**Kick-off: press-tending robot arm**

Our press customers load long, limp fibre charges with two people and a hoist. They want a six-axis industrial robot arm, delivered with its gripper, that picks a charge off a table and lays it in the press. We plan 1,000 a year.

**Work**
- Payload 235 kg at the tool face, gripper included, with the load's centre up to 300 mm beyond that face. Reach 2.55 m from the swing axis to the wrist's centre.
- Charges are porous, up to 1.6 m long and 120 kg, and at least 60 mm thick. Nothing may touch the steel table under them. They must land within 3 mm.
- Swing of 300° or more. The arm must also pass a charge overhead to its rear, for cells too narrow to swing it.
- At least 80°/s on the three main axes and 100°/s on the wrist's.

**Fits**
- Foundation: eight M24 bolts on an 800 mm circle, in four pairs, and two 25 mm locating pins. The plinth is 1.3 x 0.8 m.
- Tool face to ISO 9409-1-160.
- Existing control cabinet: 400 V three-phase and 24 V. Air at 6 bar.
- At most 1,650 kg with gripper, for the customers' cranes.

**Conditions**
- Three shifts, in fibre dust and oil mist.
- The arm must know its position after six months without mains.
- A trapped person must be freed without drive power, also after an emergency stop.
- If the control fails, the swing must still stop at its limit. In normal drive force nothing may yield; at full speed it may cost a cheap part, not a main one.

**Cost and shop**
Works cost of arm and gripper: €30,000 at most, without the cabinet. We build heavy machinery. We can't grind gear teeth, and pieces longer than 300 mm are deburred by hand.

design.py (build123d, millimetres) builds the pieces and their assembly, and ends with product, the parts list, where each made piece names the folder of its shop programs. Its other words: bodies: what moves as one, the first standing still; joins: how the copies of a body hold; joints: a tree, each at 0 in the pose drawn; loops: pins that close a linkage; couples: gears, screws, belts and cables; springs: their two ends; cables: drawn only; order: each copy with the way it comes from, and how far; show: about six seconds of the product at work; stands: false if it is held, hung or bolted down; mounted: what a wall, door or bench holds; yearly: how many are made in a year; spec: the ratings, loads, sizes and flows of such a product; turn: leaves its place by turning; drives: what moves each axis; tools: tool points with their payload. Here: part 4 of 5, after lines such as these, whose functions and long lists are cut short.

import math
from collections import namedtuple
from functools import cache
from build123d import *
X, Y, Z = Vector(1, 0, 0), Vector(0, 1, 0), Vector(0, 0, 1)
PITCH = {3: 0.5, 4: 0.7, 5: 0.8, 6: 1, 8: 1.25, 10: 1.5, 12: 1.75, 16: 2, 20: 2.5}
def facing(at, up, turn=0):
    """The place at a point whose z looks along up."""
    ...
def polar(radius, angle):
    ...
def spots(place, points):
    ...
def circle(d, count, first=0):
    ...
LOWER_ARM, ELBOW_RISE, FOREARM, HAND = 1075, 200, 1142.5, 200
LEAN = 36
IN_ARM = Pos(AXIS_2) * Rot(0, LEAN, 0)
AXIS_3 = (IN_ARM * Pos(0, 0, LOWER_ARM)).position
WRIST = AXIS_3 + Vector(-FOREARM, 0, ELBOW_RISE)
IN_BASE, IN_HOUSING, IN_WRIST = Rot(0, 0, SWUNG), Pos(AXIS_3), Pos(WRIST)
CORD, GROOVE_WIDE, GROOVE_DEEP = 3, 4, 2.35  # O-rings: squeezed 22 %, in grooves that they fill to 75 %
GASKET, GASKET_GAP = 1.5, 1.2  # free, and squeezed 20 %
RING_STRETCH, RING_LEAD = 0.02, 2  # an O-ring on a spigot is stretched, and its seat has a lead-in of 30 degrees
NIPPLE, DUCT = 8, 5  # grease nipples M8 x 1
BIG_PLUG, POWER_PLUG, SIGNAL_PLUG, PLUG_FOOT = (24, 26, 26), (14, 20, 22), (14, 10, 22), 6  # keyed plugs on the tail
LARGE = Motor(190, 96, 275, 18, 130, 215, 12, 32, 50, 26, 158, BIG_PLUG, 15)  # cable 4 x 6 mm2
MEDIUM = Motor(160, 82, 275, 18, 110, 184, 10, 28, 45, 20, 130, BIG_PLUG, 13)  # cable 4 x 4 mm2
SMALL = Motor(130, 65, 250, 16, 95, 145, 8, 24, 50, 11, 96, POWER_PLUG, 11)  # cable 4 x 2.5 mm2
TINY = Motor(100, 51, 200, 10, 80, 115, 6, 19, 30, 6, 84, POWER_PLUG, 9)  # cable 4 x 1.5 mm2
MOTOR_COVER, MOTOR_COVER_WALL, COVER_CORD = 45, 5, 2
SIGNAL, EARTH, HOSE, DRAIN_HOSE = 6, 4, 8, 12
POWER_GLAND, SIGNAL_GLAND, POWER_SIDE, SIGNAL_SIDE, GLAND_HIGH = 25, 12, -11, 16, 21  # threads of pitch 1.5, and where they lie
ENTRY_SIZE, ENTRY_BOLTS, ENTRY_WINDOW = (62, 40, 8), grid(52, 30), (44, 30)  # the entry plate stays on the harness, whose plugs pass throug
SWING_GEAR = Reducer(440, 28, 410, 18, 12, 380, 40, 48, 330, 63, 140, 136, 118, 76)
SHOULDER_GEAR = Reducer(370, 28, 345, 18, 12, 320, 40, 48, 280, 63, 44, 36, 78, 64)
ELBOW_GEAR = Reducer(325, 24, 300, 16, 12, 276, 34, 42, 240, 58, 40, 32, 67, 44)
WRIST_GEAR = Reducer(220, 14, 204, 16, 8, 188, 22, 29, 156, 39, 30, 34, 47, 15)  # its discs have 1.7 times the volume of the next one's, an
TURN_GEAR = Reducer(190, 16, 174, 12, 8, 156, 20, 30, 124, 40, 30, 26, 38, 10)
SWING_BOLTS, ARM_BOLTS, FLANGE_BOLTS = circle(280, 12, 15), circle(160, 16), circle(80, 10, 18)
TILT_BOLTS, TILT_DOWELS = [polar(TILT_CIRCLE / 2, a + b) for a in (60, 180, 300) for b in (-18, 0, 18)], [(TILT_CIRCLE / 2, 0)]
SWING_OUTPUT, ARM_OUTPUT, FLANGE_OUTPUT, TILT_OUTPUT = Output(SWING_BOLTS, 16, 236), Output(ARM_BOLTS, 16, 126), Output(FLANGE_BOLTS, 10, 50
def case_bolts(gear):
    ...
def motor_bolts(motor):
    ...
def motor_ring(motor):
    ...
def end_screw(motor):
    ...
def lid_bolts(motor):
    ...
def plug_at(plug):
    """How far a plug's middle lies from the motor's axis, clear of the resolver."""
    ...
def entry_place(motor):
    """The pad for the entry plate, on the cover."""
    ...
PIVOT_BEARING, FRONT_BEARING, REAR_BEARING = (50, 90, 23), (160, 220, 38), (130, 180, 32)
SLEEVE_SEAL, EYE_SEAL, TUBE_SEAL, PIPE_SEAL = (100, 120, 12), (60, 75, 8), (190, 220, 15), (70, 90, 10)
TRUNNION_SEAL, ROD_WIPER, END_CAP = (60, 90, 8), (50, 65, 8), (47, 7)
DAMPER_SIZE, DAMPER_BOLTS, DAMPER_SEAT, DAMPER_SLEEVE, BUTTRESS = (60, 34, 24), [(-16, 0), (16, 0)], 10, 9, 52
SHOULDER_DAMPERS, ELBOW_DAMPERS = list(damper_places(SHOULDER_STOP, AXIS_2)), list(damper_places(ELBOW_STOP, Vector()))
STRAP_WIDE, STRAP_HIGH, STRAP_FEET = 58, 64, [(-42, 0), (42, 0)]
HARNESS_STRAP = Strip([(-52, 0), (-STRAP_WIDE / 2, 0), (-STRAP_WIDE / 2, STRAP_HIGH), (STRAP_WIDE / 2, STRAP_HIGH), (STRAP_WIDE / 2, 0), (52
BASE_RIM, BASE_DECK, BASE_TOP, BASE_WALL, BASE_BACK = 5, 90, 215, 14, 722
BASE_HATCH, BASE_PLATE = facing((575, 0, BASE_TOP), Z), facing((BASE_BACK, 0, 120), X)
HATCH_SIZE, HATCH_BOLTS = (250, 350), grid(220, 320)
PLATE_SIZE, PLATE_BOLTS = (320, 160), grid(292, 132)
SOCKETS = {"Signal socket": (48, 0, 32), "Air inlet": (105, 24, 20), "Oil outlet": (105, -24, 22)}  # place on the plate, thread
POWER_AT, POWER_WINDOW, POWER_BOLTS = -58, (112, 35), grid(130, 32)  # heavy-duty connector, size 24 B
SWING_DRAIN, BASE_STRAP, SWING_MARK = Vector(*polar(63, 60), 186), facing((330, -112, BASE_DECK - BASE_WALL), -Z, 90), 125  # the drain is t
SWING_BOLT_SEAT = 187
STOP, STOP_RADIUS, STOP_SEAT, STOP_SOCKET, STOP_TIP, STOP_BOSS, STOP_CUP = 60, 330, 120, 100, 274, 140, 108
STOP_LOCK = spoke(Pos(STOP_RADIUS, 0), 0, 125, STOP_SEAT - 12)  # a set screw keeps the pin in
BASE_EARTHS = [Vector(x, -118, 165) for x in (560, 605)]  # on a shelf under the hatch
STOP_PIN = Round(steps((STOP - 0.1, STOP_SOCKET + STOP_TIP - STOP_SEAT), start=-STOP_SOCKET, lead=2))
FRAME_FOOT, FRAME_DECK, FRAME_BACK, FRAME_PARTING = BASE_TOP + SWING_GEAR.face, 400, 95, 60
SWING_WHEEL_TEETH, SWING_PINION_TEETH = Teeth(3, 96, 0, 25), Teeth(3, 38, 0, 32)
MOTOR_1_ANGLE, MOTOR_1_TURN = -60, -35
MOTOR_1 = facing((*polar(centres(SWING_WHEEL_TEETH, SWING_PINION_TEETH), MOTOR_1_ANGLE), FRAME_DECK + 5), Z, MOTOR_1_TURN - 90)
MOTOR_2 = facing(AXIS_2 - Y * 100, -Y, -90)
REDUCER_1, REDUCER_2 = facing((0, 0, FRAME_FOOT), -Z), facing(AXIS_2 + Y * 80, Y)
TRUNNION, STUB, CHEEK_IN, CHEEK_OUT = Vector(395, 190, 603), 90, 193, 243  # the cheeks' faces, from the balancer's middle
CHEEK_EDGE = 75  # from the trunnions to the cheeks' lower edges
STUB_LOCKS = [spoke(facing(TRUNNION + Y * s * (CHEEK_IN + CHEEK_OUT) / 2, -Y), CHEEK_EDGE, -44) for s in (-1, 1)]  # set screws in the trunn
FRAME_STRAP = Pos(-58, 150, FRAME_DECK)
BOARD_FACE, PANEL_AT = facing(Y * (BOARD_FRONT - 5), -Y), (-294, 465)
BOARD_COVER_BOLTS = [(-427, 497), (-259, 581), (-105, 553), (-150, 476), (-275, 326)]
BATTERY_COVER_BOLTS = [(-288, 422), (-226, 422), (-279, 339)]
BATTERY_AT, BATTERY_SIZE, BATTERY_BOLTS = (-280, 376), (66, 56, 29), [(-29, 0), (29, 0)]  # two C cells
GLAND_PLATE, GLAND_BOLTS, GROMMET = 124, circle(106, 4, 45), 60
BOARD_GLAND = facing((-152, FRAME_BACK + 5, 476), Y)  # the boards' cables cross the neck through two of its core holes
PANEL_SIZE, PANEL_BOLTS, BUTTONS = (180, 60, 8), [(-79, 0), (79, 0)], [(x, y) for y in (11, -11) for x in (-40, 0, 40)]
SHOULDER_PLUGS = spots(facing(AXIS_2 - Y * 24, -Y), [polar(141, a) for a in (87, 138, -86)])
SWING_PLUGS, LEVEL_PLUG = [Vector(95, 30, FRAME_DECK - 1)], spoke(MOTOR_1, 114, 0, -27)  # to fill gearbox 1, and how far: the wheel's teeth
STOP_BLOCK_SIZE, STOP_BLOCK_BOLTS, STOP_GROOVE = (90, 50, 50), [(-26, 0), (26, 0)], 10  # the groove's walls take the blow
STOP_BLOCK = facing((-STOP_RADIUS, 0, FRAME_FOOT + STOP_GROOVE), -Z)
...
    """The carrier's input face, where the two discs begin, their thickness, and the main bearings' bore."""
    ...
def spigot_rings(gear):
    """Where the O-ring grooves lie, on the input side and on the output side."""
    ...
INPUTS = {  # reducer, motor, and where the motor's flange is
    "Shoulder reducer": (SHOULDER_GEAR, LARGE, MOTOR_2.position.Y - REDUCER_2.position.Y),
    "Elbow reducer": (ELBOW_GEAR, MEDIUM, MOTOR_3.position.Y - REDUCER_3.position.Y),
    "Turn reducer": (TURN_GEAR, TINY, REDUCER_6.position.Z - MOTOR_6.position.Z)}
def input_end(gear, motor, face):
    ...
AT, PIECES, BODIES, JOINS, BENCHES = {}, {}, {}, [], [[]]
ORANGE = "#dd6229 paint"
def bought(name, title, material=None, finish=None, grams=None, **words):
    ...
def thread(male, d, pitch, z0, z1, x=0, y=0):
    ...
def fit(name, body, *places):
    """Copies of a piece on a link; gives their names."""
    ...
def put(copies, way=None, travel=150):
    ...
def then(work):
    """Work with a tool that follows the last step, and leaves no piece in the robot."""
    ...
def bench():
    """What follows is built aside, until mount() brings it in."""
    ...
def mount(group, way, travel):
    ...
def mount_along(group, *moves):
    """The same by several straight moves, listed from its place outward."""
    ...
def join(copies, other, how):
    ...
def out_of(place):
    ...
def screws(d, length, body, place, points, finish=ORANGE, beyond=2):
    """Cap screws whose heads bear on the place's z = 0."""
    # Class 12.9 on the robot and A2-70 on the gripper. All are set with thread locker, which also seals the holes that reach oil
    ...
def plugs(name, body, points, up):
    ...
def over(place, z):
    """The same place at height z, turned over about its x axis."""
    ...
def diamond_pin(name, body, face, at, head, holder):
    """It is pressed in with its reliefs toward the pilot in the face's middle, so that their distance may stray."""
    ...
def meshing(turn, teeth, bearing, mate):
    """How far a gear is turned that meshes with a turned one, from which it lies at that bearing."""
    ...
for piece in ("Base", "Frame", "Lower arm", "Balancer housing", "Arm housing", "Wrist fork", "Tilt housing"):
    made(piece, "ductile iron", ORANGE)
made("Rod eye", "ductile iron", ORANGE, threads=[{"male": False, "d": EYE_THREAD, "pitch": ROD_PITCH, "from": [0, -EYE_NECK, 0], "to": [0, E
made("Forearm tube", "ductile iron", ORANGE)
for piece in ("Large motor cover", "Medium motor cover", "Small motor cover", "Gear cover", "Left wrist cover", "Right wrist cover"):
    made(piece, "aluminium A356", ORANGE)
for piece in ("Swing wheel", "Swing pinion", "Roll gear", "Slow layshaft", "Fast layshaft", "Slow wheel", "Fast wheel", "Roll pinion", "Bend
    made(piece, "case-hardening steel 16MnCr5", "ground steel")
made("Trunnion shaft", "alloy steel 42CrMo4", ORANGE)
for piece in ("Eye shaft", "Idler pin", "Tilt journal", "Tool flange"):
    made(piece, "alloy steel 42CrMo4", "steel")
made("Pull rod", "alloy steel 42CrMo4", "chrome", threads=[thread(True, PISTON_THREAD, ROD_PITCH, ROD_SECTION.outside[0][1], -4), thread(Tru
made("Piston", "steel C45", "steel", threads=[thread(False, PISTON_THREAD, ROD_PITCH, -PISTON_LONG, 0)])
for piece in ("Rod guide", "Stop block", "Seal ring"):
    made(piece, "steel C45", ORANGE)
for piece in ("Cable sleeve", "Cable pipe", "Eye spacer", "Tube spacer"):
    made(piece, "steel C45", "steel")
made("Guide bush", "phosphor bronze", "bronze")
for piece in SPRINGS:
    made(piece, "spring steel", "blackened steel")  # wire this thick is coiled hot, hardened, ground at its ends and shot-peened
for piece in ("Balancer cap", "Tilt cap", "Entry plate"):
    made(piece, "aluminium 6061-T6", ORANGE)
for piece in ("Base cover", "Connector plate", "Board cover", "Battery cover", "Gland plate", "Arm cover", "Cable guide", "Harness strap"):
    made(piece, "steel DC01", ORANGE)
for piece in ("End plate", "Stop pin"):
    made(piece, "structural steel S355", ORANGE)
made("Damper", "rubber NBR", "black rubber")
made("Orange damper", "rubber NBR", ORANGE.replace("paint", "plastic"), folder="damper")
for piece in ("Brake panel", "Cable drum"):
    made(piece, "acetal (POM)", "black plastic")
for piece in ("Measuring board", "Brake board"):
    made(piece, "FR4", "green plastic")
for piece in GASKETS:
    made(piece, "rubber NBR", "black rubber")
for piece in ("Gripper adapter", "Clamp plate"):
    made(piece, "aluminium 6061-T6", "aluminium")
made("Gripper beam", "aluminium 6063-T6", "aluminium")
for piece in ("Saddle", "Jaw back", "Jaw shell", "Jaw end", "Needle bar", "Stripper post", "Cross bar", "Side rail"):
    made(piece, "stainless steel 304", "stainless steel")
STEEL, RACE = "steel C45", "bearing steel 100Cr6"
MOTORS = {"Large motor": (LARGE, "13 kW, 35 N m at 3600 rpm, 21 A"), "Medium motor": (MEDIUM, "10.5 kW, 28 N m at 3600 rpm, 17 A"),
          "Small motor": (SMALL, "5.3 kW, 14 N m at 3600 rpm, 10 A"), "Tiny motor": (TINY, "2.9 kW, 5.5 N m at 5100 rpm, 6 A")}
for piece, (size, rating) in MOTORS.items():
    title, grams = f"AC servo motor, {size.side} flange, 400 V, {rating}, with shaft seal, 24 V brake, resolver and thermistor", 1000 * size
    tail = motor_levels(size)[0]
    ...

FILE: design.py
REDUCERS = {"Swing reducer": (SWING_GEAR, 80, 4000), "Shoulder reducer": (SHOULDER_GEAR, 240, 7000), "Elbow reducer": (ELBOW_GEAR, 240, 4900),
            "Wrist reducer": (WRIST_GEAR, 101, 1320), "Turn reducer": (TURN_GEAR, 161, 780)}  # ratio, N m
for piece, (size, ratio, torque) in REDUCERS.items():
    title, grams = f"cycloidal reducer {size.d}, ratio {ratio}, {torque} N m, with main bearings", 1000 * size.kg
    for part, share, finish in (("case", 0.31, ORANGE), ("carrier", 0.39, "steel"), ("disc", 0.08, "ground steel"), ("crank", 0.02, "blackened steel"), ("bearing", 0, "ground steel"), ("input", 0, "blackened steel")):
        bought(f"{piece} {part}", title, STEEL, finish, share * grams)
    bought(f"{piece} seal", title, "rubber FKM", "black rubber", 40)
for piece, (bolts, d, *_) in zip(("Swing reducer", "Shoulder reducer", "Elbow reducer", "Turn reducer"), (SWING_OUTPUT, ARM_OUTPUT, ARM_OUTPUT, FLANGE_OUTPUT)):
    face = REDUCERS[piece][0].face
    PIECES[f"{piece} carrier"]["threads"] = [thread(False, d, PITCH[d], face, face - 1.8 * d - 2, *p) for p in bolts]
PIECES["Swing reducer input"]["threads"] = [thread(False, 8, 1.25, -81, -67, *p) for p in SWING_WHEEL_BOLTS]
bought("Wrist reducer through carrier", PIECES["Wrist reducer case"]["bought"], STEEL, "steel", 3700)
bought("Wrist reducer input shaft", PIECES["Wrist reducer case"]["bought"], STEEL, "blackened steel", 350, threads=[thread(False, 8, PITCH[8], BEND_INPUT_END, BEND_INPUT_END + BEND_THREAD)])
bought("Large washer", "large washer ISO7093 8.4 x 24 x 2, hardened", STEEL, "blackened steel")
for piece, title, grams in (("Pivot bearing", "spherical roller bearing 22210, 50 x 90 x 23", 600), ("Idler bearing", "ball bearing 6205, 25 x 52 x 15", 130), ("Tilt bearing", "sealed thin section bearing 80 x 100 x 10", 150)):
    bought(f"{piece} inner ring", title, RACE, "ground steel", grams / 2)
    bought(f"{piece} outer ring", title, RACE, "ground steel", grams / 2)
for piece, title, grams in (("Front bearing", "32932, 160 x 220 x 38", 4200), ("Rear bearing", "32926, 130 x 180 x 32", 2400), ("Slow bearing", "30205, 25 x 52 x 16.25", 150), ("Fast bearing", "30204, 20 x 47 x 15.25", 120)):
    bought(f"{piece} cone", f"taper roller bearing {title}", RACE, "ground steel", 0.65 * grams)
    bought(f"{piece} cup", f"taper roller bearing {title}", RACE, "ground steel", 0.35 * grams)
for piece, size in (("Sleeve seal", SLEEVE_SEAL), ("Eye seal", EYE_SEAL), ("Tube seal", TUBE_SEAL), ("Pipe seal", PIPE_SEAL), ("Trunnion seal", TRUNNION_SEAL)):
    bought(piece, "rotary shaft seal {} x {} x {}, type A, nbr".format(*size), "rubber NBR", "black rubber", 0.06 * size[1] * size[2])
bought("Rod wiper", "metal-cased wiper seal {} x {} x {}, nbr".format(*ROD_WIPER), "rubber NBR", "black rubber", 25)
for piece, size in (("Roll key", ROLL_KEY), ("Slow key", SLOW_KEY), ("Fast key", FAST_KEY)):
    bought(piece, f"parallel key DIN6885 {'B' if size.square else 'A'} {size.w} x {size.h} x {size.length}", STEEL, "steel")
bought("Dowel", "hardened dowel pin ISO8734 8 x 20", RACE, "ground steel")
bought("Diamond pin", "hardened diamond locating pin 8 x 20, press-fit shank, head g6", RACE, "ground steel")
bought("Tool dowel", "hardened diamond locating pin 12 x 24, press-fit shank, head g6", RACE, "ground steel")
for piece, size in (("Slow shim", SLOW_CUP), ("Fast shim", FAST_CUP)):
    bought(piece, f"shim ring {size - 10} x {size} x {GASKET_GAP}, steel", STEEL, "steel")
bought("Damper sleeve", "flanged spacer sleeve 6.4 x 9 x 10", "mild steel S235", "zinc steel")
bought("Earth terminal", "bare crimp ring terminal M6, 4-6 mm2", "copper", "tin")
bought("Weld nut", "hexagon weld nut DIN929 M5", "stainless steel 304", "stainless steel", threads=[thread(False, 5, 0.8, 0, 4)])
bought("Lock nut", "bearing lock nut KM22, M110 x 2", STEEL, "steel", threads=[thread(False, 110, 2, 0, 19)])
bought("Tab washer", "tab washer MB22", "steel DC01", "steel")
bought("Jam nut", "thin hexagon nut ISO8675 M36 x 2", STEEL, "steel", threads=[thread(False, PISTON_THREAD, ROD_PITCH, 0, JAM_NUT)])
bought("Grease nipple", "cone-head lubricating nipple M8 x 1", "zinc steel", ORANGE, 4.4, threads=[thread(True, NIPPLE, 1, -5.5, 0)])
for d, outside in LIMITERS.items():
    bought(f"Limiter M{d}", f"shim washer {d + 0.4} x {outside} x {GASKET_GAP}, steel", STEEL, "steel")
bought("Idler circlip", "external circlip DIN471 25 x 1.2", "spring steel", "blackened steel", flexible=True)
bought("Bore circlip", "bore circlip DIN472 52 x 2", "spring steel", "blackened steel", flexible=True)
bought("End cap", "end cover seal VK {} x {}".format(*END_CAP), "rubber NBR", ORANGE, 18)
bought("Oil plug", "magnetic oil plug M20 x 1.5 with bonded seal", "mild steel S235", ORANGE, 42, threads=[thread(True, 20, 1.5, 0, -11)])
bought("Drain nipple", "oil drain coupling M20 x 1.5 with dust cap", "brass C360", "#1c3f9c plastic", 120, threads=[thread(True, 20, 1.5, 0, -11)])
bought("Small plug", "screw plug DIN908 M10x1, steel, hexagon socket 5, with bonded seal", "mild steel S235", ORANGE, 7, threads=[thread(True, 10, 1, 0, -8)])
# Where oil stands behind a face that is left as cast, a taper plug seals in its thread; the taper is left out
bought("Taper plug", "taper screw plug DIN906 M10x1, steel, hexagon socket 5, coated with thread sealant", "mild steel S235", ORANGE, 4, threads=[thread(True, 10, 1, 0, -8)])
GLANDS = {f"Cable gland {d}": (SIGNAL_GLAND if d == SIGNAL else POWER_GLAND, d) for d in (LARGE.cable, MEDIUM.cable, SMALL.cable, SIGNAL)}
for piece, (d, bore) in GLANDS.items():
    bought(piece, f"brass cable gland M{d} x 1.5 with its seal, for a cable of {bore} mm", "brass C360", ORANGE, 1.6 * d, threads=[thread(True, d, 1.5, 0, -7)])
PLUGS = {BIG_PLUG: "Large motor plug", POWER_PLUG: "Motor plug", SIGNAL_PLUG: "Signal plug"}
for piece, title, grams in zip(PLUGS.values(), ("power plug, 4 pins, 600 V 40 A", "power plug, 4 pins, 600 V 15 A", "screened signal plug, 10 pins, 60 V 3 A"), (25, 10, 5)):
    bought(piece, f"keyed {title}", "PA6", "black plastic", grams)
for piece in ("Grommet", "Arm grommet", "Pipe grommet"):
    bought(piece, "multi-hole rubber grommet 60 x 3", "rubber NBR", "black rubber")  # it is slit to each hole, and closes round the finished harness
bought("Power socket", "heavy-duty bulkhead socket, size 24 B, keyed, 24 pins and earth, 690 V 40 A", "aluminium A380", "grey paint", 420)
for (piece, (*_, d)), title in zip(SOCKETS.items(), ("round signal socket, keyed, 12 pins, 60 V 5 A", "bulkhead air coupling, twin", "bulkhead oil coupling, self-sealing")):
    bought(piece, title, "zinc", "zinc steel", 5 * d, threads=[thread(True, d, 1.5, 0, -20)])
    bought(f"{piece} nut", f"hex lock nut M{d} x 1.5", "brass C360", "zinc steel", threads=[thread(False, d, 1.5, 0, 6)])
bought("Standoff", "hexagon standoff M3 x 15, female", "brass C360", "brass", threads=[thread(False, 3, 0.5, 0, STANDOFF)])
bought("Battery", "lithium primary battery pack 7.2 V 8.5 Ah with lead and plug", "ABS", "black plastic", 130, threads=[thread(False, 3, 0.5, 0, 8, *p) for p in BATTERY_BOLTS])
bought("Brake button", "sealed push button for boards, 24 V 3 A, normally open", "PA6", "white plastic", 4)
bought("Slot nut", "slot nut 8, M8", "mild steel S235", "zinc steel", threads=[thread(False, 8, 1.25, 0, -8)])
bought("Drain fitting", "push-in fitting M12 x 1.5 for 12 mm hose", "brass C360", "brass", 22, threads=[thread(True, 12, 1.5, 0, -8)])
bought("Hose tee", "push-in tee for 8 mm hose", "PA6", "black plastic", 14)
bought("Hose tie", "cable tie 100 x 4.8, cut short", "PA6", "white plastic")
bought("Cable clip", "nylon cable clip 9 x 18 for one M4 screw", "PA6", "black plastic")
bought("Needle", f"pointed pin {NEEDLE} x {NEEDLE_LONG}, hardened and ground", "stainless steel 420", "stainless steel")
bought("Shock absorber", "shock absorber M10 x 1", STEEL, "blackened steel", 30, threads=[thread(True, 10, 1, -21, 39)])
bought("Absorber nut", "hex lock nut M10 x 1, 13 across flats", STEEL, "zinc steel", threads=[thread(False, 10, 1, 0, 4)])
bought("Air fitting", "push-in fitting M10 x 1 for 8 mm hose", "brass C360", "blue plastic", 12, threads=[thread(True, 10, 1, 0, -8)])
SLIDE_TITLE = "air cylinder slide table, twin bore 25 x 75, 590 N at 6 bar"
bought("Slide body", SLIDE_TITLE, "aluminium 6063-T6", "aluminium", 1400, threads=[thread(False, 8, 1.25, SLIDE_HIGH, SLIDE_HIGH - 14, *p) for p in SLIDE_BOLTS])
PIECES["Slide body"]["threads"].append({"male": False, "d": 10, "pitch": 1, "from": list(ABSORBER.position), "to": list(ABSORBER.position + X * ABSORBER_LUG)})
bought("Slide table", SLIDE_TITLE, "aluminium 6063-T6", "aluminium", 950)


def o_ring(bore, body, place, way, stretch=0):
    """A stretched ring is drawn as it lies on its spigot."""
    free = round(bore * (1 - stretch))
    bought(f"O-ring {free}", f"O-ring {free} x {CORD}, NBR 70, stretched to {bore}" if stretch else f"ORING {bore}x{CORD}", "rubber NBR", "black rubber" if stretch else None)
    put(fit(f"O-ring {free}", body, place), out_of(place) * way, 60)


def set_screw(d, length, body, place, travel):
    bought(f"Set screw M{d}x{length}", f"ISO4026 M{d}x{length}", finish="blackened steel")
    put(fit(f"Set screw M{d}x{length}", body, place), out_of(place), travel)


def on_gasket(name, body, place, travel=40):
    """Lays a gasket on the place; gives the place of its cover."""
    put(fit(name, body, place * Pos(0, 0, (GASKET_GAP - GASKET) / 2)), out_of(place), travel)
    return place * Pos(0, 0, GASKET_GAP)


def servo(piece, body, rotor, place):
    """One motor, with the O-ring in its flange; gives its rotor."""
    motor, shaft = MOTORS[piece][0], fit(f"{piece} rotor", rotor, place)
    tail = motor_levels(motor)[0]
    put([*shaft, *[copy for part in ("housing", "stator", "brake") for copy in fit(f"{piece} {part}", body, place)],
         *fit(f"{piece} bearing", body, place * Pos(0, 0, 3), place * Pos(0, 0, tail - 17)), *fit(f"{piece} resolver", body, place * Pos(0, 0, tail)),
         *(fit(f"{piece} seal", body, place) if body in ("frame", "arm housing") else ())])
    o_ring(motor_ring(motor), body, place * Pos(0, 0, GROOVE_DEEP / 2), -1)
    return shaft[0]


def servo_with_sun(piece, body, rotor, place, gearbox, screw_long):
    """A motor that carries its reducer's input gear. Every gear on a motor's shaft is shrunk on warm, and has an end screw."""
    gear, motor, face = INPUTS[gearbox]
    shaft, in_reducer = servo(piece, body, rotor, place), over(place, face)
    join(put(fit(f"{gearbox} input", rotor, in_reducer), out_of(in_reducer), 60), shaft, "press")  # shrunk
    screws(end_screw(motor), screw_long, rotor, in_reducer * Pos(0, 0, input_end(gear, motor, face)), [(0, 0)], "blackened steel")


def plug_in(piece, body, place):
    """The plugs on the tail of the motor that was fitted last; gives the tail's place."""
    motor = MOTORS[piece][0]
    tail = place * Pos(0, 0, motor.length - MOTOR_COVER)
    for plug, y in ((motor.plug, POWER_SIDE), (SIGNAL_PLUG, SIGNAL_SIDE)):
        join(put(fit(PLUGS[plug], body, tail * Pos(plug_at(plug), y)), out_of(tail), 20), f"{piece} housing-{len(AT[piece + ' housing'])}", "press")  # it latches
    return tail


def motor_cover(piece, body, place):
    """Plugs, cover and entry plate on a motor; gives the place of the plate's outer face."""
    motor, seat = MOTORS[piece][0], plug_in(piece, body, place)
    cover = put(fit(f"{piece} cover", body, seat), out_of(seat), 60)
    screws(5, 50, body, seat * Pos(0, 0, MOTOR_COVER - 5), lid_bolts(motor))
    entry = on_gasket("Entry gasket", body, seat * entry_place(motor))
    face = entry * Pos(0, 0, ENTRY_SIZE[2])
    bench()
    put(fit("Entry plate", body, entry))
    for d, x in ((motor.cable, POWER_SIDE), (SIGNAL, SIGNAL_SIDE)):
        put(fit(f"Cable gland {d}", body, face * Pos(x, 0)), out_of(face), 20)
    mount(f"entry of {cover[0]}", out_of(face), 40)
    screws(4, 16, body, face, ENTRY_BOLTS, beyond=24)
    return face

def reducer(piece, case_body, carrier_body, place, face, turn=0, shaft=()):
    """One reducer, with the O-rings of its spigot and its carrier. That of axis 5 is let in with its output side first."""
    gear, output, through = REDUCERS[piece][0], place * Rot(0, 0, turn), face is TILT_OUTPUT
    _, first, disc, _ = reducer_levels(gear)
    put([*fit(f"{piece} case", case_body, place), *fit(f"{piece} {'through ' * through}carrier", carrier_body, output),
         *fit(f"{piece} bearing", case_body, place * Pos(0, 0, -gear.back), place * Pos(0, 0, first + 2 * disc + 1)), *fit(f"{piece} seal", case_body, place * Pos(0, 0, gear.front - 7)),
         *fit(f"{piece} disc", carrier_body, output * Pos(0, 0, first), output * Pos(0, 0, first + disc + 0.2)),
         *fit(f"{piece} crank", carrier_body, *[output * Pos(*p) for p in circle(2 * gear.crank, 3)]), *shaft])
    o_ring(gear.spigot - 5, case_body, place * Pos(0, 0, spigot_rings(gear)[through]), 1 if through else -1, RING_STRETCH)
    o_ring(face.ring, carrier_body, place * Pos(0, 0, gear.face - GROOVE_DEEP / 2), 1)


def rings(piece, inner_body, outer_body, place):
    return [*fit(f"{piece} inner ring", inner_body, place), *fit(f"{piece} outer ring", outer_body, place)]


def damper(name, body, place):
    put(fit(name, body, place), out_of(place), 40)
    put(fit("Damper sleeve", body, *[place * Pos(*p) for p in DAMPER_BOLTS]), out_of(place), 30)
    screws(6, 20, body, place * Pos(0, 0, DAMPER_SEAT), DAMPER_BOLTS)


def strap(body, place):
    put(fit("Harness strap", body, place), out_of(place), 30)
    screws(6, 10, body, place * Pos(0, 0, HARNESS_STRAP.t), STRAP_FEET)


def gland_plate(body, face):
    """A plate that shuts a hole through which cables go; gives the middle of its grommet."""
    place = on_gasket("Gland gasket", body, face)
    put(fit("Gland plate", body, place), out_of(place), 30)
    screws(5, 12, body, place * Pos(0, 0, 3), GLAND_BOLTS)
    return place * Pos(0, 0, 1.5)


def earth_point(body, place):
    """A ring terminal on bare metal, under a screw of its own."""
    put(fit("Earth terminal", body, place), out_of(place), 20)
    screws(6, 10, body, place * Pos(0, 0, 1), [(0, 0)])
    return place


# Axis 1. The frame is built on its reducer, and the base is bolted to the carrier from below.
bench()
put(fit("Base", "base", IN_BASE))
put(fit("Drain fitting", "base", IN_BASE * facing(SWING_DRAIN, -Z)), -Z, 20)
strap("base", IN_BASE * BASE_STRAP)
mount("base", None, 0)
join(put(fit("Cable sleeve", "base", Pos(0, 0, BASE_TOP)), Z, 60), "Base-1", "press")
put(fit("Stop pin", "base", IN_BASE * Pos(STOP_RADIUS, 0, STOP_SEAT)), Z, 120)
set_screw(8, 20, "base", IN_BASE * STOP_LOCK * Pos(0, 0, max(STOP_PIN.outside)[0] + 20), 45)
bench()
put(fit("Frame", "frame", Pos()))
join(put(fit("Sleeve seal", "frame", over(Pos(), FRAME_DECK + 2)), -Z), "Frame-1", "press")
bench()
reducer("Swing reducer", "frame", "base", REDUCER_1, SWING_OUTPUT, shaft=fit("Swing reducer input", "swing input", REDUCER_1))
put(fit("Swing wheel", "swing input", Pos(0, 0, FRAME_FOOT + 74)), Z, 40)
screws(8, 22, "swing input", Pos(0, 0, FRAME_FOOT + 91), SWING_WHEEL_BOLTS, "blackened steel")
mount("gearbox 1", -Z, 200)
screws(12, 50, "frame", REDUCER_1 * Pos(0, 0, SWING_GEAR.flange), case_bolts(SWING_GEAR))
put(fit("Stop block", "frame", STOP_BLOCK), -Z, 60)
screws(16, 75, "frame", STOP_BLOCK * Pos(0, 0, STOP_BLOCK_SIZE[2]), STOP_BLOCK_BOLTS)
mount("frame", Z, 300)
screws(16, 50, "base", facing(Z * SWING_BOLT_SEAT, -Z), SWING_BOLTS, "blackened steel")
bench()
servo("Large motor", "frame", "swing rotor", MOTOR_1)
PINION_1 = Pos(MOTOR_1.position - Z * (LARGE.reach + 8)) * Rot(0, 0, meshing(0, SWING_WHEEL_TEETH, MOTOR_1_ANGLE, SWING_PINION_TEETH))
join(put(fit("Swing pinion", "swing rotor", PINION_1), -Z, 60), "Large motor rotor-1", "press")  # shrunk
screws(10, 25, "swing rotor", over(PINION_1, 0), [(0, 0)], "blackened steel")
mount("motor 1", Z, 200)
screws(12, 35, "frame", MOTOR_1 * Pos(0, 0, LARGE.flange), motor_bolts(LARGE))
GLAND_1 = motor_cover("Large motor", "frame", MOTOR_1)
plugs("Oil plug", "frame", SWING_PLUGS, Z)
plugs("Oil plug", "frame", [LEVEL_PLUG.position], out_of(LEVEL_PLUG))

# Axis 2, and the boards in the frame
bench()
reducer("Shoulder reducer", "frame", "lower arm", REDUCER_2, ARM_OUTPUT, LEAN)
mount("gearbox 2", Y, 300)
screws(12, 50, "frame", REDUCER_2 * Pos(0, 0, SHOULDER_GEAR.flange), case_bolts(SHOULDER_GEAR))
bench()
servo_with_sun("Large motor", "frame", "shoulder rotor", MOTOR_2, "Shoulder reducer", 90)
mount("motor 2", -Y, 150)
screws(12, 35, "frame", MOTOR_2 * Pos(0, 0, LARGE.flange), motor_bolts(LARGE))
GLAND_2 = motor_cover("Large motor", "frame", MOTOR_2)
plugs("Oil plug", "frame", SHOULDER_PLUGS[:2], -Y)
plugs("Drain nipple", "frame", SHOULDER_PLUGS[2:], -Y)
put(fit("Measuring board", "frame", MEASURING_PLACE), -Y, 90)
screws(3, 8, "frame", MEASURING_PLACE * Pos(0, 0, MEASURING_BOARD[2]), MEASURING_HOLES, "zinc steel")
join(put(fit("Grommet", "frame", gland_plate("frame", BOARD_GLAND)), Y, 20), "Gland plate-1", "snap")
LID_PLACE = on_gasket("Board cover gasket", "frame", BOARD_FACE) * Pos(0, 0, 3)
bench()
put(fit("Board cover", "frame", LID_PLACE * Pos(0, 0, -3)))
PANEL_PLACE = on_gasket("Panel gasket", "frame", LID_PLACE * Pos(*PANEL_AT))
bench()
BRAKE_PLACE = PANEL_PLACE * Pos(0, 0, -STANDOFF - BRAKE_BOARD[2])
put(fit("Brake board", "frame", BRAKE_PLACE))
join(put(fit("Brake button", "frame", *[PANEL_PLACE * Pos(x, y, -STANDOFF) for x, y in BUTTONS]), -Y, 20), "Brake board-1", "solder")
put(fit("Standoff", "frame", *[PANEL_PLACE * Pos(x, y, -STANDOFF) for x, y in BRAKE_HOLES]), -Y, 20)
screws(3, 8, "frame", over(PANEL_PLACE, -STANDOFF - BRAKE_BOARD[2]), BRAKE_HOLES, "zinc steel")
put(fit("Brake panel", "frame", PANEL_PLACE), -Y, 40)
screws(3, 14, "frame", PANEL_PLACE * Pos(0, 0, PANEL_SIZE[2]), BRAKE_HOLES, "blackened steel")
mount("brake release", -Y, 60)
screws(4, 12, "frame", PANEL_PLACE * Pos(0, 0, PANEL_SIZE[2]), PANEL_BOLTS, "blackened steel")
mount("board cover", -Y, 40)
screws(5, 12, "frame", LID_PLACE, BOARD_COVER_BOLTS)
BATTERY_PLACE = on_gasket("Battery gasket", "frame", LID_PLACE, 20)
bench()
put(fit("Battery cover", "frame", BATTERY_PLACE))
put(fit("Battery", "frame", over(BATTERY_PLACE * Pos(*BATTERY_AT), 0)), Y, 30)
screws(3, 8, "frame", BATTERY_PLACE * Pos(*BATTERY_AT, 2), BATTERY_BOLTS, "zinc steel")  # into the ends of the pack's case, beyond its cells
mount("battery", -Y, 35)
screws(4, 8, "frame", BATTERY_PLACE * Pos(0, 0, 2), BATTERY_COVER_BOLTS)
strap("frame", FRAME_STRAP)
for place in SHOULDER_DAMPERS:
    damper("Orange damper", "frame", place)
bench()
put(fit("Lower arm", "lower arm", IN_ARM))
damper("Damper", "lower arm", IN_ARM * FRONT_DAMPER)
ARM_TERMINAL = earth_point("lower arm", IN_ARM * facing(ARM_EARTH, Y, 120))
mount("lower arm", Y, 300)
screws(16, 50, "lower arm", IN_ARM * facing(Y * (ARM_HUBS[0][1] + ARM_HUB), Y), ARM_BOLTS, "blackened steel")

# Balancer, built in a guarded press. Jacking screws in its end plate hold the rod out until the eye shaft is in; the cap covers their holes last.
FORWARD, EYE_PLACE, ROD_PLACE = out_of(IN_BALANCER), IN_BALANCER * facing(Z * EYE_OUT, -Y), IN_BALANCER * Pos(0, 0, PISTON_AT)
bench()
put(fit("Balancer housing", "balancer", IN_BALANCER))
bench()
put(fit("Rod guide", "balancer", IN_BALANCER * Pos(0, 0, CAN_NOSE)))
for z, s in ((-GUIDE_LONG, -1), (GUIDE_FLANGE - WIPER_SEAT - 50, 1)):
    join(put(fit("Guide bush", "balancer", IN_BALANCER * Pos(0, 0, CAN_NOSE + z)), FORWARD * s, 60), "Rod guide-1", "press")
join(put(fit("Rod wiper", "balancer", IN_BALANCER * Pos(0, 0, CAN_NOSE + GUIDE_FLANGE - WIPER_SEAT)), FORWARD, 20), "Rod guide-1", "press")
mount("guide", FORWARD, 260)
screws(10, 30, "balancer", IN_BALANCER * Pos(0, 0, CAN_NOSE + GUIDE_FLANGE), GUIDE_BOLTS)
for piece, size in SPRINGS.items():
    put(fit(piece, "balancer", IN_BALANCER * Pos(0, 0, CAN_SEAT - size.fitted)), -FORWARD, 520)
bench()
put(fit("Pull rod", "rod", ROD_PLACE))
put(fit("Piston", "rod", ROD_PLACE), -FORWARD, 60)
put(fit("Jam nut", "rod", over(ROD_PLACE, -PISTON_LONG)), -FORWARD, 30)
mount("piston", -FORWARD, 750)
put(fit("End plate", "balancer", over(IN_BALANCER, CAN_REAR)), -FORWARD, 40)
screws(12, 35, "balancer", over(IN_BALANCER, CAN_REAR - END_PLATE), CAN_BOLTS)
then(f"turn two greased jacking screws M16 x 90 into the end plate by turns, until the piston stands {PISTON_AT - PISTON_LONG - CAN_REAR:.0f} mm off it (22 kN)")
bench()
put(fit("Rod eye", "rod", EYE_PLACE))
put(rings("Pivot bearing", "lower arm", "rod", EYE_PLACE * Pos(0, 0, -PIVOT_BEARING[2] / 2)), Y, 60)
for place in (EYE_PLACE, over(EYE_PLACE, 0)):
    seal_ring = join(put(fit("Seal ring", "rod", place * Pos(0, 0, PIVOT_BEARING[2] / 2)), out_of(place), 30), "Rod eye-1", "press")
    join(put(fit("Eye seal", "rod", over(place, EYE_WIDE / 2 - 1)), out_of(place), 30), seal_ring[0], "press")
put(fit("Eye spacer", "lower arm", facing(EYE - Y * PIVOT_BEARING[2] / 2, -Y)), -Y, 30)
mount("eye", FORWARD, 60)
set_screw(8, 10, "rod", EYE_PLACE * Pos(EYE_SET_SCREW), 15)
PIVOTS = [facing(TRUNNION + Y * s * CAN_BOSS, Y * s) for s in (-1, 1)]
for pivot in PIVOTS:
    _, outer = put(rings("Pivot bearing", "frame", "balancer", pivot * Pos(0, 0, CAN_BEARING - CAN_BOSS)), out_of(pivot), 60)
    join([outer], "Balancer housing-1", "press")
    join(put(fit("Trunnion seal", "balancer", over(pivot, 0)), out_of(pivot), 30), "Balancer housing-1", "press")
put(fit("Grease nipple", "balancer", *[IN_BALANCER * place for place in CAN_NIPPLES]), Plane(IN_BALANCER).x_dir, 20)
mount("balancer", -FORWARD, 900)
for pivot, lock in zip(PIVOTS, STUB_LOCKS):
    shaft = join(put(fit("Trunnion shaft", "frame", pivot), out_of(pivot), 100), "Frame-1", "press")
    set_screw(10, 30, "frame", lock * Pos(0, 0, STUB_GROOVE / 2 + 30 - CHEEK_EDGE), 40)
    join(put(fit("End cap", "frame", pivot * Pos(0, 0, STUB_END - END_CAP[1])), out_of(pivot), 30), shaft[0], "press")
EAR_PLACE = IN_ARM * facing(EAR + Y * EAR_OUT, Y)
join(put(fit("Eye shaft", "lower arm", EAR_PLACE), Y, 160), "Lower arm-1", "press")
JOINS += [["Pivot bearing inner ring-1", "Eye shaft-1", "press"], ["Pivot bearing outer ring-1", "Rod eye-1", "press"]]
screws(6, 16, "lower arm", EAR_PLACE * Pos(0, 0, 6), [(0, -EYE_LOCK)])
put(fit("Grease nipple", "lower arm", EAR_PLACE * Pos(EYE_NIPPLE, 0, 6)), Y, 20)
then("with the brake of axis 2 on, back the jacking screws off by turns until the eye shaft has the load, and take them out")
put(fit("Balancer cap", "balancer", over(IN_BALANCER, CAN_REAR - END_PLATE)), -FORWARD, 40)
screws(6, 16, "balancer", over(IN_BALANCER, CAN_REAR - END_PLATE - 6), CAN_CAP_BOLTS)

# Upper arm with axes 3 and 4
SLOW_TURN = meshing(0, ROLL_GEAR_TEETH, bearing_to((0, 0), SLOW_AT), SLOW_SHAFT_TEETH)
FAST_TURN = meshing(SLOW_TURN, SLOW_WHEEL_TEETH, bearing_to(SLOW_AT, FAST_AT), FAST_SHAFT_TEETH)
PINION_4_TURN = meshing(FAST_TURN, FAST_WHEEL_TEETH, bearing_to(FAST_AT, MOTOR_4_AT), ROLL_PINION_TEETH)
IN_TUBE = IN_HOUSING * on_tube(0)
bench()
put(fit("Arm housing", "arm housing", IN_HOUSING))
for place in ELBOW_DAMPERS:
    damper("Orange damper", "arm housing", IN_HOUSING * place)
FRONT_PLACE, REAR_PLACE = over(IN_TUBE, FRONT_SEAT), IN_TUBE * Pos(0, 0, REAR_SEAT)
for piece, place in (("Front bearing", FRONT_PLACE), ("Rear bearing", REAR_PLACE)):
    join(put(fit(f"{piece} cup", "arm housing", place), out_of(place), 200), "Arm housing-1", "press")
bench()
put(fit("Forearm tube", "forearm", IN_TUBE))
join(put(fit("Tube seal", "arm housing", IN_TUBE * Pos(0, 0, HOUSING_NOSE + 1)), X, 480), "Arm housing-1", "press")
join(put(fit("Front bearing cone", "forearm", FRONT_PLACE), X, 480), "Forearm tube-1", "press")
mount("tube", -X, 520)
put(fit("Tube spacer", "forearm", IN_TUBE * Pos(0, 0, SPACER_AT)), X, 200)
join(put(fit("Rear bearing cone", "forearm", REAR_PLACE), X, 200), "Forearm tube-1", "press")
plugs("Small plug", "forearm", spots(IN_TUBE, TUBE_PLUGS), -Y)
BENCHES[-1].append({"put": fit("Roll key", "forearm", IN_TUBE * facing((keyway_floor(ROLL_KEY), 0, ROLL_KEY_AT), X, 90)), "path": [[0, 14, 0], [150, 0, 0]]})
LAYSHAFTS = (("Slow", SLOW_AT, SLOW_TURN, SLOW_START, SLOW_KEY, SLOW_KEY_AT, SLOW_WHEEL_TEETH), ("Fast", FAST_AT, FAST_TURN, FAST_START, FAST_KEY, FAST_KEY_AT, FAST_WHEEL_TEETH))
for piece, at, turn, start, *_ in LAYSHAFTS:
    join(put(fit(f"{piece} bearing cup", "arm housing", IN_HOUSING * on_tube(start, *at, turn)), X), "Arm housing-1", "press")
join(put(fit("Roll gear", "forearm", IN_TUBE * Pos(0, 0, REAR_SEAT + REAR_BEARING[2])), X), "Forearm tube-1", "press")  # shrunk at 140 C
NUT_PLACE = REAR_PLACE * Pos(0, 0, REAR_BEARING[2] + 52)
put(fit("Tab washer", "forearm", NUT_PLACE), X)
put(fit("Lock nut", "forearm", NUT_PLACE * Pos(0, 0, TAB_WASHER)), X)
join(put(fit("Cable pipe", "forearm", IN_TUBE * Pos(0, 0, TUBE_END - 12)), X), "Forearm tube-1", "press")
# Each layshaft is pressed together on the bench. It comes in a little off its centre, so that its cone passes the wheel that it drives, and slides down its cup into mesh.
SIDESTEPS = (((0, 0), 9, 3.4), (SLOW_AT, 10.8, 4.4))  # that wheel's centre; how far out of the cup, and how far aside
for (piece, at, turn, start, key, key_at, teeth), (driven, lift, aside) in zip(LAYSHAFTS, SIDESTEPS):
    place, body = IN_HOUSING * on_tube(start, *at, turn), f"{piece.lower()} layshaft"
    bench()
    shaft = put(fit(f"{piece} layshaft", body, place))
    put(fit(f"{piece} key", body, place * facing((keyway_floor(key), 0, key_at), X, 90)), Plane(place).x_dir, 20)
    join(put(fit(f"{piece} wheel", body, place * Pos(0, 0, key_at - teeth.end / 2)), X), shaft[0], "press")
    for end in (place, over(place, SHAFTS_END - start)):
        join(put(fit(f"{piece} bearing cone", body, end), -out_of(end), 30), shaft[0], "press")
    mount_along(body, Vector(lift, *polar(aside, bearing_to(driven, at))), X * 200)
join(put(fit("Dowel", "arm housing", *[IN_TUBE * Pos(*p, CASE_JOINT) for p in CASE_DOWELS]), X, 20), "Arm housing-1", "press")
COVER_PLACE = on_gasket("Gear cover gasket", "arm housing", IN_TUBE * Pos(0, 0, CASE_JOINT), 100)
put(fit("Limiter M8", "arm housing", *[IN_TUBE * Pos(*p, CASE_JOINT) for p in CASE_BOLTS]), X, 20)
bench()
put(fit("Gear cover", "arm housing", COVER_PLACE))
for piece, at, *_ in LAYSHAFTS:
    place = IN_HOUSING * on_tube(SHAFTS_END, *at)
    put(fit(f"{piece} shim", "arm housing", place), -X, 70)  # picked from the gauged height of the loose cup on its cone, it sets the bearings
    join(put(fit(f"{piece} bearing cup", "arm housing", over(place, 0)), -X, 70), "Gear cover-1", "press")
join(put(fit("Pipe seal", "arm housing", over(COVER_PLACE, 50)), -X, 70), "Gear cover-1", "press")
mount("gear cover", X, 100)
screws(8, 50, "arm housing", COVER_PLACE * Pos(0, 0, GEAR_COVER_SEAT), CASE_BOLTS)
plugs("Taper plug", "arm housing", spots(IN_TUBE * Pos(0, 0, HUMP_FRONT), CASE_PLUGS), -X)
plugs("Taper plug", "arm housing", [AXIS_3 + BARREL_PLUG.position], out_of(BARREL_PLUG))
bench()
servo("Small motor", "arm housing", "roll rotor", IN_HOUSING * MOTOR_4)
PINION_4 = over(IN_HOUSING * on_tube(0, *MOTOR_4_AT, PINION_4_TURN), MOTOR_4.position.X + SMALL.reach + 52)
join(put(fit("Roll pinion", "roll rotor", PINION_4), X, 60), "Small motor rotor-1", "press")  # shrunk
screws(8, 70, "roll rotor", over(PINION_4, 0), [(0, 0)], "blackened steel")
mount("motor 4", -X, 130)
screws(8, 30, "arm housing", IN_HOUSING * MOTOR_4 * Pos(0, 0, SMALL.flange), motor_bolts(SMALL))
GLAND_4 = motor_cover("Small motor", "arm housing", IN_HOUSING * MOTOR_4)
bench()
reducer("Elbow reducer", "arm housing", "lower arm", IN_HOUSING * REDUCER_3, ARM_OUTPUT, LEAN)
mount("gearbox 3", Y, 200)
screws(12, 45, "arm housing", IN_HOUSING * REDUCER_3 * Pos(0, 0, ELBOW_GEAR.flange), case_bolts(ELBOW_GEAR))
bench()
servo_with_sun("Medium motor", "arm housing", "elbow rotor", IN_HOUSING * MOTOR_3, "Elbow reducer", 35)
mount("motor 3", -Y, 400)
screws(10, 35, "arm housing", IN_HOUSING * MOTOR_3 * Pos(0, 0, MEDIUM.flange), motor_bolts(MEDIUM))
GLAND_3 = motor_cover("Medium motor", "arm housing", IN_HOUSING * MOTOR_3)
plugs("Oil plug", "arm housing", [AXIS_3 + p for p in ELBOW_PLUGS], -Y)
plugs("Oil plug", "arm housing", [AXIS_3 + p for p in ELBOW_FILLERS], Y)
for place in CABLE_GUIDES:
    put(fit("Cable guide", "arm housing", IN_HOUSING * place), out_of(place), 30)
    screws(6, 10, "arm housing", IN_HOUSING * place * Pos(0, 0, CABLE_GUIDE.t), GUIDE_FEET)
mount("upper arm", -Y, 300)
screws(16, 50, "lower arm", IN_ARM * facing((0, ARM_HUBS[1][1] + ARM_HUB, LOWER_ARM), Y), ARM_BOLTS, "blackened steel")
for z, _, _ in ARM_HUBS:
    place = IN_ARM * facing((0, ARM_OUT + 2, z), Y)
    put(fit("Arm cover", "lower arm", place), Y, 30)
    screws(6, 16, "lower arm", place * Pos(0, 0, 3), ARM_COVER_BOLTS)

# Wrist with axes 5 and 6
bench()
put(fit("Wrist fork", "forearm", IN_WRIST))
plugs("Taper plug", "forearm", [WRIST + p for p in THROAT_PLUGS], -X)
plugs("Taper plug", "forearm", [WRIST + p for p in FORK_PLUGS], Y)
bench()
put(fit("Tilt housing", "tilt housing", IN_WRIST))
diamond_pin("Diamond pin", "tilt housing", IN_WRIST * TILT_FACE * Pos(0, 0, TILT_PIN_SUNK), TILT_DOWELS[0], Y, "Tilt housing-1")
bench()
reducer("Turn reducer", "tilt housing", "flange", IN_WRIST * REDUCER_6, FLANGE_OUTPUT)
mount("gearbox 6", -Z, 100)
screws(8, 30, "tilt housing", IN_WRIST * REDUCER_6 * Pos(0, 0, TURN_GEAR.flange), case_bolts(TURN_GEAR))
bench()
servo_with_sun("Tiny motor", "tilt housing", "turn rotor", IN_WRIST * MOTOR_6, "Turn reducer", 20)
mount("motor 6", Z, 220)
screws(6, 20, "tilt housing", IN_WRIST * MOTOR_6 * Pos(0, 0, TINY.flange), motor_bolts(TINY))
plugs("Taper plug", "tilt housing", [WRIST + TILT_PLUG.position], out_of(TILT_PLUG))
bench()
put(fit("Tool flange", "flange", IN_WRIST * TOOL_FACE))
diamond_pin("Diamond pin", "flange", IN_WRIST * REDUCER_6 * Pos(0, 0, TURN_GEAR.face), FLANGE_OUTPUT.dowels[0], Z, "Tool flange-1")
mount("tool flange", -Z, 40)
screws(10, 25, "flange", IN_WRIST * TOOL_FACE * Pos(0, 0, FLANGE_SEAT), FLANGE_BOLTS, "blackened steel")
plugs("Oil plug", "flange", spots(IN_WRIST * TOOL_FACE, [FLANGE_PLUG]), -Z)
mount("axis 6", -X, 300)
bench()
join(put(fit("Tilt journal", "tilt housing", IN_WRIST * side(-TILT_SIDE))), "Tilt housing-1", "press")
put(rings("Tilt bearing", "tilt housing", "forearm", IN_WRIST * side(TILT_SEAT)), Y, 50)
mount("journal", -Y, 70)  # the anvil backs the tilt housing through the bore of reducer 5
JOINS += [["Tilt bearing inner ring-1", "Tilt journal-1", "press"], ["Tilt bearing outer ring-1", "Wrist fork-1", "press"]]  # only snug: shoulder and collar trap it
bench()
reducer("Wrist reducer", "forearm", "tilt housing", IN_WRIST * REDUCER_5, TILT_OUTPUT, shaft=fit("Wrist reducer input shaft", "bend input", IN_WRIST * REDUCER_5))
mount("gearbox 5", Y, 150)
screws(8, 25, "forearm", over(IN_WRIST * REDUCER_5, 0), case_bolts(WRIST_GEAR))
screws(10, 70, "tilt housing", over(IN_WRIST * REDUCER_5, WRIST_GEAR.face - 55), TILT_BOLTS, "blackened steel")
IDLER_TURN = meshing(0, BEND_WHEEL_TEETH, 0, IDLER_TEETH)
WHEEL_5 = IN_WRIST * facing(Y * 176, Y)
put(fit("Bend wheel", "bend input", WHEEL_5), Y, 40)
put(fit("Large washer", "bend input", WHEEL_5 * Pos(0, 0, BEND_WHEEL_TEETH.end)), Y, 20)
screws(8, 22, "bend input", WHEEL_5 * Pos(0, 0, BEND_WHEEL_TEETH.end + BEND_WASHER[2]), [(0, 0)], "blackened steel")
IDLER_PLACE = IN_WRIST * facing((IDLER_AT, IDLER_SEAT, 0), Y)
join(put(fit("Idler pin", "forearm", IDLER_PLACE), Y, 50), "Wrist fork-1", "press")
bench()
put(fit("Idler gear", "idler", IDLER_PLACE * Pos(0, 0, 9) * Rot(0, 0, IDLER_TURN)))
put(rings("Idler bearing", "forearm", "idler", IDLER_PLACE * Pos(0, 0, 12)), Y, 30)
join(put(fit("Bore circlip", "idler", IDLER_PLACE * Pos(0, 0, 27)), Y, 20), "Idler gear-1", "snap")
mount("idler", Y, 40)
JOINS += [["Idler bearing inner ring-1", "Idler pin-1", "press"], ["Idler bearing outer ring-1", "Idler gear-1", "press"]]  # only snug: the circlips hold it
join(put(fit("Idler circlip", "forearm", IDLER_PLACE * Pos(0, 0, 27)), Y, 20), "Idler pin-1", "snap")
bench()
servo("Small motor", "forearm", "bend rotor", IN_WRIST * MOTOR_5)
PINION_5 = IN_WRIST * facing(MOTOR_5.position + Y * (SMALL.reach + 6), Y, meshing(IDLER_TURN, IDLER_TEETH, 0, BEND_PINION_TEETH))
join(put(fit("Bend pinion", "bend rotor", over(PINION_5, 0)), Y, 60), "Small motor rotor-2", "press")  # shrunk
screws(8, 22, "bend rotor", PINION_5, [(0, 0)], "blackened steel")
mount("motor 5", -Y, 360)
screws(8, 30, "forearm", IN_WRIST * MOTOR_5 * Pos(0, 0, SMALL.flange), motor_bolts(SMALL))
RIGHT_PLACE = on_gasket("Wrist cover gasket", "forearm", IN_WRIST * facing(Y * RIGHT_FACE, Y), 60)
put(fit("Limiter M6", "forearm", *[RIGHT_PLACE * Pos(*p, -GASKET_GAP) for p in RIGHT_BOLTS]), Y, 20)
put(fit("Right wrist cover", "forearm", RIGHT_PLACE), Y, 60)
screws(6, 20, "forearm", RIGHT_PLACE * Pos(0, 0, RIGHT_SEAT), RIGHT_BOLTS)
plugs("Small plug", "forearm", spots(RIGHT_PLACE, RIGHT_PLUGS), Y)
diamond_pin("Diamond pin", "forearm", IN_TUBE * Pos(0, 0, TUBE_FRONT), TUBE_DOWEL[0], X, "Wrist fork-1")
mount("wrist", -X, 100)
for p in TUBE_BOLTS:
    screws(10, 35, "forearm", IN_TUBE * Pos(0, 0, TUBE_FRONT + TUBE_FLANGE), [p])

# The harness is drawn through tube and journal with its plugs on; then the wrist and the cable pipe are shut.
PIPE_HOLE = gland_plate("arm housing", COVER_PLACE * PIPE_GLAND)
DRUM_PLACE = IN_WRIST * side(-TILT_SIDE - JOURNAL_END)
put(fit("Cable drum", "tilt housing", DRUM_PLACE), -Y, 30)
screws(4, 25, "tilt housing", DRUM_PLACE * Pos(0, 0, DRUM_WIDE + DRUM_FLANGE), DRUM_BOLTS, "zinc steel")
for place in CLIPS:
    put(fit("Cable clip", "forearm", IN_WRIST * place), -Y, 30)
    screws(4, 10, "forearm", IN_WRIST * place * Pos(0, 0, 2), [(CLIP_FOOT, 0)], "zinc steel")

plug_in("Small motor", "forearm", IN_WRIST * MOTOR_5)
plug_in("Tiny motor", "tilt housing", IN_WRIST * MOTOR_6)
put(fit("Tilt cap", "tilt housing", IN_WRIST * Pos(0, 0, TILT_TOP)), Z, 40)
screws(5, 16, "tilt housing", IN_WRIST * Pos(0, 0, TILT_TOP + 6), TILT_CAP_BOLTS)
put(fit("Left wrist cover", "forearm", IN_WRIST * side(LEFT_FACE)), -Y, 60)
screws(8, 25, "forearm", IN_WRIST * side(LEFT_FACE - LEFT_SEAT), LEFT_BOLTS)

# Connector plate and hatch
REARWARD = out_of(IN_BASE * BASE_PLATE)
bench()
put(fit("Connector plate", "base", IN_BASE * BASE_PLATE))
put(fit("Power socket", "base", IN_BASE * BASE_PLATE * Pos(POWER_AT, 0, 3)), REARWARD, 30)
screws(4, 10, "base", IN_BASE * BASE_PLATE * Pos(POWER_AT, 0, 8), POWER_BOLTS, "zinc steel")
for piece, (x, y, _) in SOCKETS.items():
    put(fit(piece, "base", IN_BASE * BASE_PLATE * Pos(x, y, 3)), REARWARD, 30)
    put(fit(f"{piece} nut", "base", IN_BASE * BASE_PLATE * Pos(x, y, -6)), -REARWARD, 30)
mount("connectors", REARWARD, 60)
screws(6, 16, "base", IN_BASE * BASE_PLATE * Pos(0, 0, 3), PLATE_BOLTS)
BASE_TERMINALS = [earth_point("base", IN_BASE * facing(p, Z, 90)) for p in BASE_EARTHS]
put(fit("Base cover", "base", IN_BASE * BASE_HATCH), Z, 20)
screws(6, 10, "base", IN_BASE * BASE_HATCH * Pos(0, 0, 3), HATCH_BOLTS)

# Gripper. It is built on the bench, and goes on and off the tool flange as a whole, less the two inner stripper frames, which lie in the driver's way.
BRIGHT, JAWS, BEAM_MIDDLE = "stainless steel", [], BEAM_TOP - BEAM_SIZE[1] / 2
bench()
put(fit("Gripper adapter", "flange", IN_WRIST * TOOL_FACE))
diamond_pin("Tool dowel", "flange", IN_WRIST * TOOL_FACE, TOOL_DOWEL, Z, "Gripper adapter-1")
put(fit("Gripper beam", "flange", IN_WRIST * facing(Z * BEAM_MIDDLE, -Y)), -Z, 60)
put(fit("Clamp plate", "flange", over(IN_WRIST, BEAM_BOTTOM)), -Z, 30)
screws(10, 80, "flange", over(IN_WRIST, BEAM_BOTTOM - CLAMP_SIZE[2]), BEAM_BOLTS, BRIGHT)
for station in sorted(STATIONS, key=abs):  # the nuts slide in from the nearer end
    places = [facing((s * BEAM_SLOT, station + s * 20, BEAM_BOTTOM + 4), -Z) for s in (-1, 1)]
    places += [facing((s * 46, station + e * HOOP_SPAN / 2, BEAM_MIDDLE), X * s, 90) for s in (-1, 1) for e in (-1, 1)]
    put(fit("Slot nut", "flange", *[IN_WRIST * place for place in places]), Y * math.copysign(1, station), 900)
for station in STATIONS:
    middle = IN_WRIST * Pos(0, station, 0)
    put(fit("Saddle", "flange", middle * Pos(0, 0, BEAM_BOTTOM - SADDLE_THICK)), -Z, 200)
    screws(8, 20, "flange", middle * facing(Z * (BEAM_BOTTOM - SADDLE_THICK), -Z), [(s * BEAM_SLOT, -s * 20) for s in (-1, 1)], BRIGHT)
    for turn in (0, 180):
        place, body = middle * Rot(0, 0, turn) * IN_STATION, f"jaw {len(JAWS) + 1}"
        JAWS.append(place)
        bench()
        back = put(fit("Jaw back", body, place))
        join(put(fit("Weld nut", body, *[over(place * Pos(*p), -JAW_BACK.t) for p in TABLE_BOLTS]), -out_of(place), 10), back[0], "weld")
        shell = join(put(fit("Jaw shell", body, place), -out_of(place), 150), back[0], "weld")  # TIG
        for s in (-1, 1):
            end = put(fit("Jaw end", body, place * side(s * JAW_LONG / 2 + JAW_END_THICK * (s > 0))), Plane(place).y_dir * s, 20)
            join(join(end, back[0], "weld"), shell[0], "weld")
        for row in BAR_PLACES:
            bench()
            bar = put(fit("Needle bar", body, place * row))
            join(put(fit("Needle", body, *[place * row * Pos(*p) for p in NEEDLE_SPOTS]), out_of(place * row), 15), bar[0], "press")
            mount(f"{bar[0]} with needles", out_of(place * row), 20)
            screws(4, 14, body, place * row * Pos(0, 0, NEEDLE_BAR[1]), BAR_BOLTS, BRIGHT)
        put(fit("Slide table", body, place) + fit("Slide body", "flange", place), out_of(place), 30)
        screws(5, 14, body, place * Pos(0, 0, 5), TABLE_BOLTS, BRIGHT)
        put(fit("Shock absorber", "flange", place * ABSORBER), out_of(place * ABSORBER), 40)
        put(fit("Absorber nut", "flange", place * ABSORBER), out_of(place * ABSORBER), 50)
        mount(body, -out_of(place), 300)
        screws(8, 20, "flange", place * Pos(0, 0, SLIDE_HIGH + SADDLE_THICK), SLIDE_BOLTS, BRIGHT)


def stripper(station):
    """A stripper frame is welded in a jig, and screwed to the beam."""
    middle, level, posts = IN_WRIST * Pos(0, station, 0), HOOP_FOOT + BAR[0] / 2, {}
    bench()
    for s in (-1, 1):
        rail = put(fit("Side rail", "flange", middle * facing((s * (HOOP_HALF - BAR[1] / 2), 0, level), Y, 90)), -Z if posts else None, 40)
        posts[s] = join(put(fit("Stripper post", "flange", *[middle * Pos(0, e * HOOP_SPAN / 2, 0) * Rot(0, 0, 90 - 90 * s) for e in (-1, 1)]), X * s, 40), rail[0], "weld")
        if s < 0:
            bars = put(fit("Cross bar", "flange", *[middle * facing((0, e * (SIDE_RAIL + BAR[1]) / 2, level), X, 90) for e in (-1, 1)]), -Z, 40)
        JOINS.extend([post, bar, "weld"] for post, bar in zip(posts[s], bars))
    mount(f"stripper {STATIONS.index(station) + 1}", -Z, 350)
    for s in (-1, 1):
        screws(8, 16, "flange", middle * facing((s * (BEAM_SIZE[0] / 2 + HOOP_POST.t), 0, BEAM_MIDDLE), X * s), [(e * HOOP_SPAN / 2, 0) for e in (-1, 1)], BRIGHT, 200)


for station in (STATIONS[0], STATIONS[-1]):
    stripper(station)
for e in (-1, 1):
    put(fit("Air fitting", "flange", *[IN_WRIST * facing((s * BEAM_SLOT, e * BEAM_SIZE[2] / 2, BEAM_MIDDLE), Y * e) for s in (-1, 1)]), Y * e, 20)
put(fit("Air fitting", "flange", *[AT["Gripper beam"][0] * facing(p, Y) for p in AIR_PORTS]), Z, 40)
mount("gripper", -Z, 60)
screws(12, 35, "flange", IN_WRIST * TOOL_FACE * Pos(0, 0, ADAPTER_SEAT), TOOL_BOLTS)
for station in STATIONS[1:-1]:
    stripper(station)


# ---- Harness and hoses. The ties that hold them to the guides and at both ends of each twisting length are left out
def run(body, place, *points):
    """A stretch of a cable's way on one link: x, y, z, and the direction where a hole or guide sets it."""
    return [(body, (place * Pos(*p[:3])).position, (place * Pos(p[3])).position - place.position if p[3:] else None) for p in points]


def aimed(way):
    """A way whose open directions follow the arc through their neighbours."""
    for k, (body, p, heading) in enumerate(way):
        if heading is None:
            a, b = p - way[k - 1][1], way[k + 1][1] - p
            heading = a.normalized() * b.length + b.normalized() * a.length
        yield body, p, heading.normalized()


def beside(way, lane, across=X):
    """One cable's lane in a bundle."""
    out = []
    for body, p, heading in aimed(way):
        middle = heading + (out[-1][2] if out else heading)
        across = (across - middle * (across.dot(heading) / middle.dot(heading))).normalized()
        out.append((body, p + across * lane[0] + heading.cross(across) * lane[1], heading))
    return out


def cable(d, finish, *stretches):
    way = aimed([point for stretch in stretches for point in stretch])
    CABLES.append({"d": d, "finish": finish, "through": [[body, [round(v, 1) for v in p], [round(v, 3) for v in heading]] for body, p, heading in way]})


def from_socket(name, y=0, z=0):
    return run("base", IN_BASE * BASE_PLATE * Pos(*SOCKETS.get(name, (POWER_AT, 0))[:2]) * Pos(y, z), (0, 0, -17, -Z), (0, 0, -70, -Z))


def to_plug(body, entry, motor, power):
    plug, lane = (motor.plug, POWER_SIDE) if power else (SIGNAL_PLUG, SIGNAL_SIDE)
    inside = entry_place(motor).position.Z - PLUG_FOOT - plug[2] if motor is SMALL else entry_place(motor).position.X - plug_at(plug) - plug[0] / 2
    return run(body, entry, (lane, 0, 24, -Z), (lane, 0, -ENTRY_SIZE[2] - GASKET_GAP - inside, -Z))


CABLES = []
BLACK, RED, TEAL, GREEN = "black rubber", "#e2401c plastic", "#1b96a8 plastic", "green plastic"
AXIS_MOTORS = dict(enumerate((LARGE, LARGE, MEDIUM, SMALL, SMALL, TINY), 1))
POWER_LANES, SIGNAL_LANES, OUTER_LANES, CORNER_LANES, BOARD_LANES = circle(19.5, 4, 45), circle(31, 4), circle(40, 4), circle(44, 4, 45), circle(32, 8)
ARM_LANES = [*[(*POWER_LANES[k], AXIS_MOTORS[k + 3].cable) for k in range(4)], *holes_at(SIGNAL_LANES, SIGNAL), *holes_at(CORNER_LANES[1:3], HOSE)]
PIPE_LANES = ARM_LANES[2:4] + ARM_LANES[6:8]  # motors 5 and 6
UNDER_DECK = [
    *run("base", IN_BASE, (480, -90, 44)), *run("base", IN_BASE * BASE_STRAP, (0, -14, STRAP_HIGH / 2 + 1, Y), (0, 14, STRAP_HIGH / 2 + 1, Y)),
    *run("base", IN_BASE, (150, -64, 40), (0, 0, 170, Z)), *run("frame", Pos(), (0, 0, 412, Z))]
UP_THE_ARM = [
    *run("frame", Pos(), (-24, 56, 470)), *run("frame", FRAME_STRAP, (0, 0, STRAP_HIGH / 2 + 1, Y - Z * 0.2)), *run("frame", Pos(), (-130, 290, 440), (-270, 420, 500), (-325, 470, 650)),
    *run("lower arm", IN_ARM, (0, ARM_OUT + 10, 0, -Y), (0, ARM_OUT - 2, 0, -Y), (0, 250, 80, Z), (-30, 245, 500, Z), (0, 272, 900, Z), (0, 274, LOWER_ARM - 54, Z),
         (0, ARM_OUT - 2, LOWER_ARM, Y), (0, ARM_OUT + 10, LOWER_ARM, Y)),
    *run("arm housing", IN_HOUSING, (10, 430, 100), (-90, 405, 225), (-236, 315, 228), (-242, 185, 222), (-152, 116, 303, X * 0.9 + Z - Y * 0.4))]  # it crosses the lower arm's plane where the arm never comes
OVER_THE_TOP = run("arm housing", IN_HOUSING, (-128, 63, 357, Z * 0.2 - Y), (-112, -75, 345), (-88, -142, 272, -Z))
HARNESS = UNDER_DECK + UP_THE_ARM + OVER_THE_TOP
TO_MOTOR_1 = run("frame", Pos(), (-14, -30, 500), (-70, -150, 600), (-92, -250, 638), (-42, -308, 652))
TO_MOTOR_2 = run("frame", Pos(), (-14, -30, 510), (-80, -140, 635), (-175, -255, 635), (-235, -320, 555), (-290, -345, 565), (-318, -351, 615))
TO_MOTOR_3 = run("arm housing", IN_HOUSING, (-125, -150, 150), (-195, -195, 75), (-170, -222, 20))
TO_MOTOR_4 = run("arm housing", IN_HOUSING, (-130, -165, 200), (-135, -195, 145), (-85, -212, 120))
TO_WRIST = [*run("arm housing", IN_HOUSING, (-80, -185, 165, -Z - Y * 0.6), (-72, -268, 50), (30, -276, -30), (150, -255, -10), (305, -207, 21, X), (425, -178, 42), (505, -70, 150), (470, -12, 192), (405, 0, 200, -X), (385, 0, 200, -X)),
            *run("forearm", IN_WRIST, (FORK_BACK, 0, 0, -X), (490, -45, 8), (420, -84, 12, -X - Y * 0.3))]
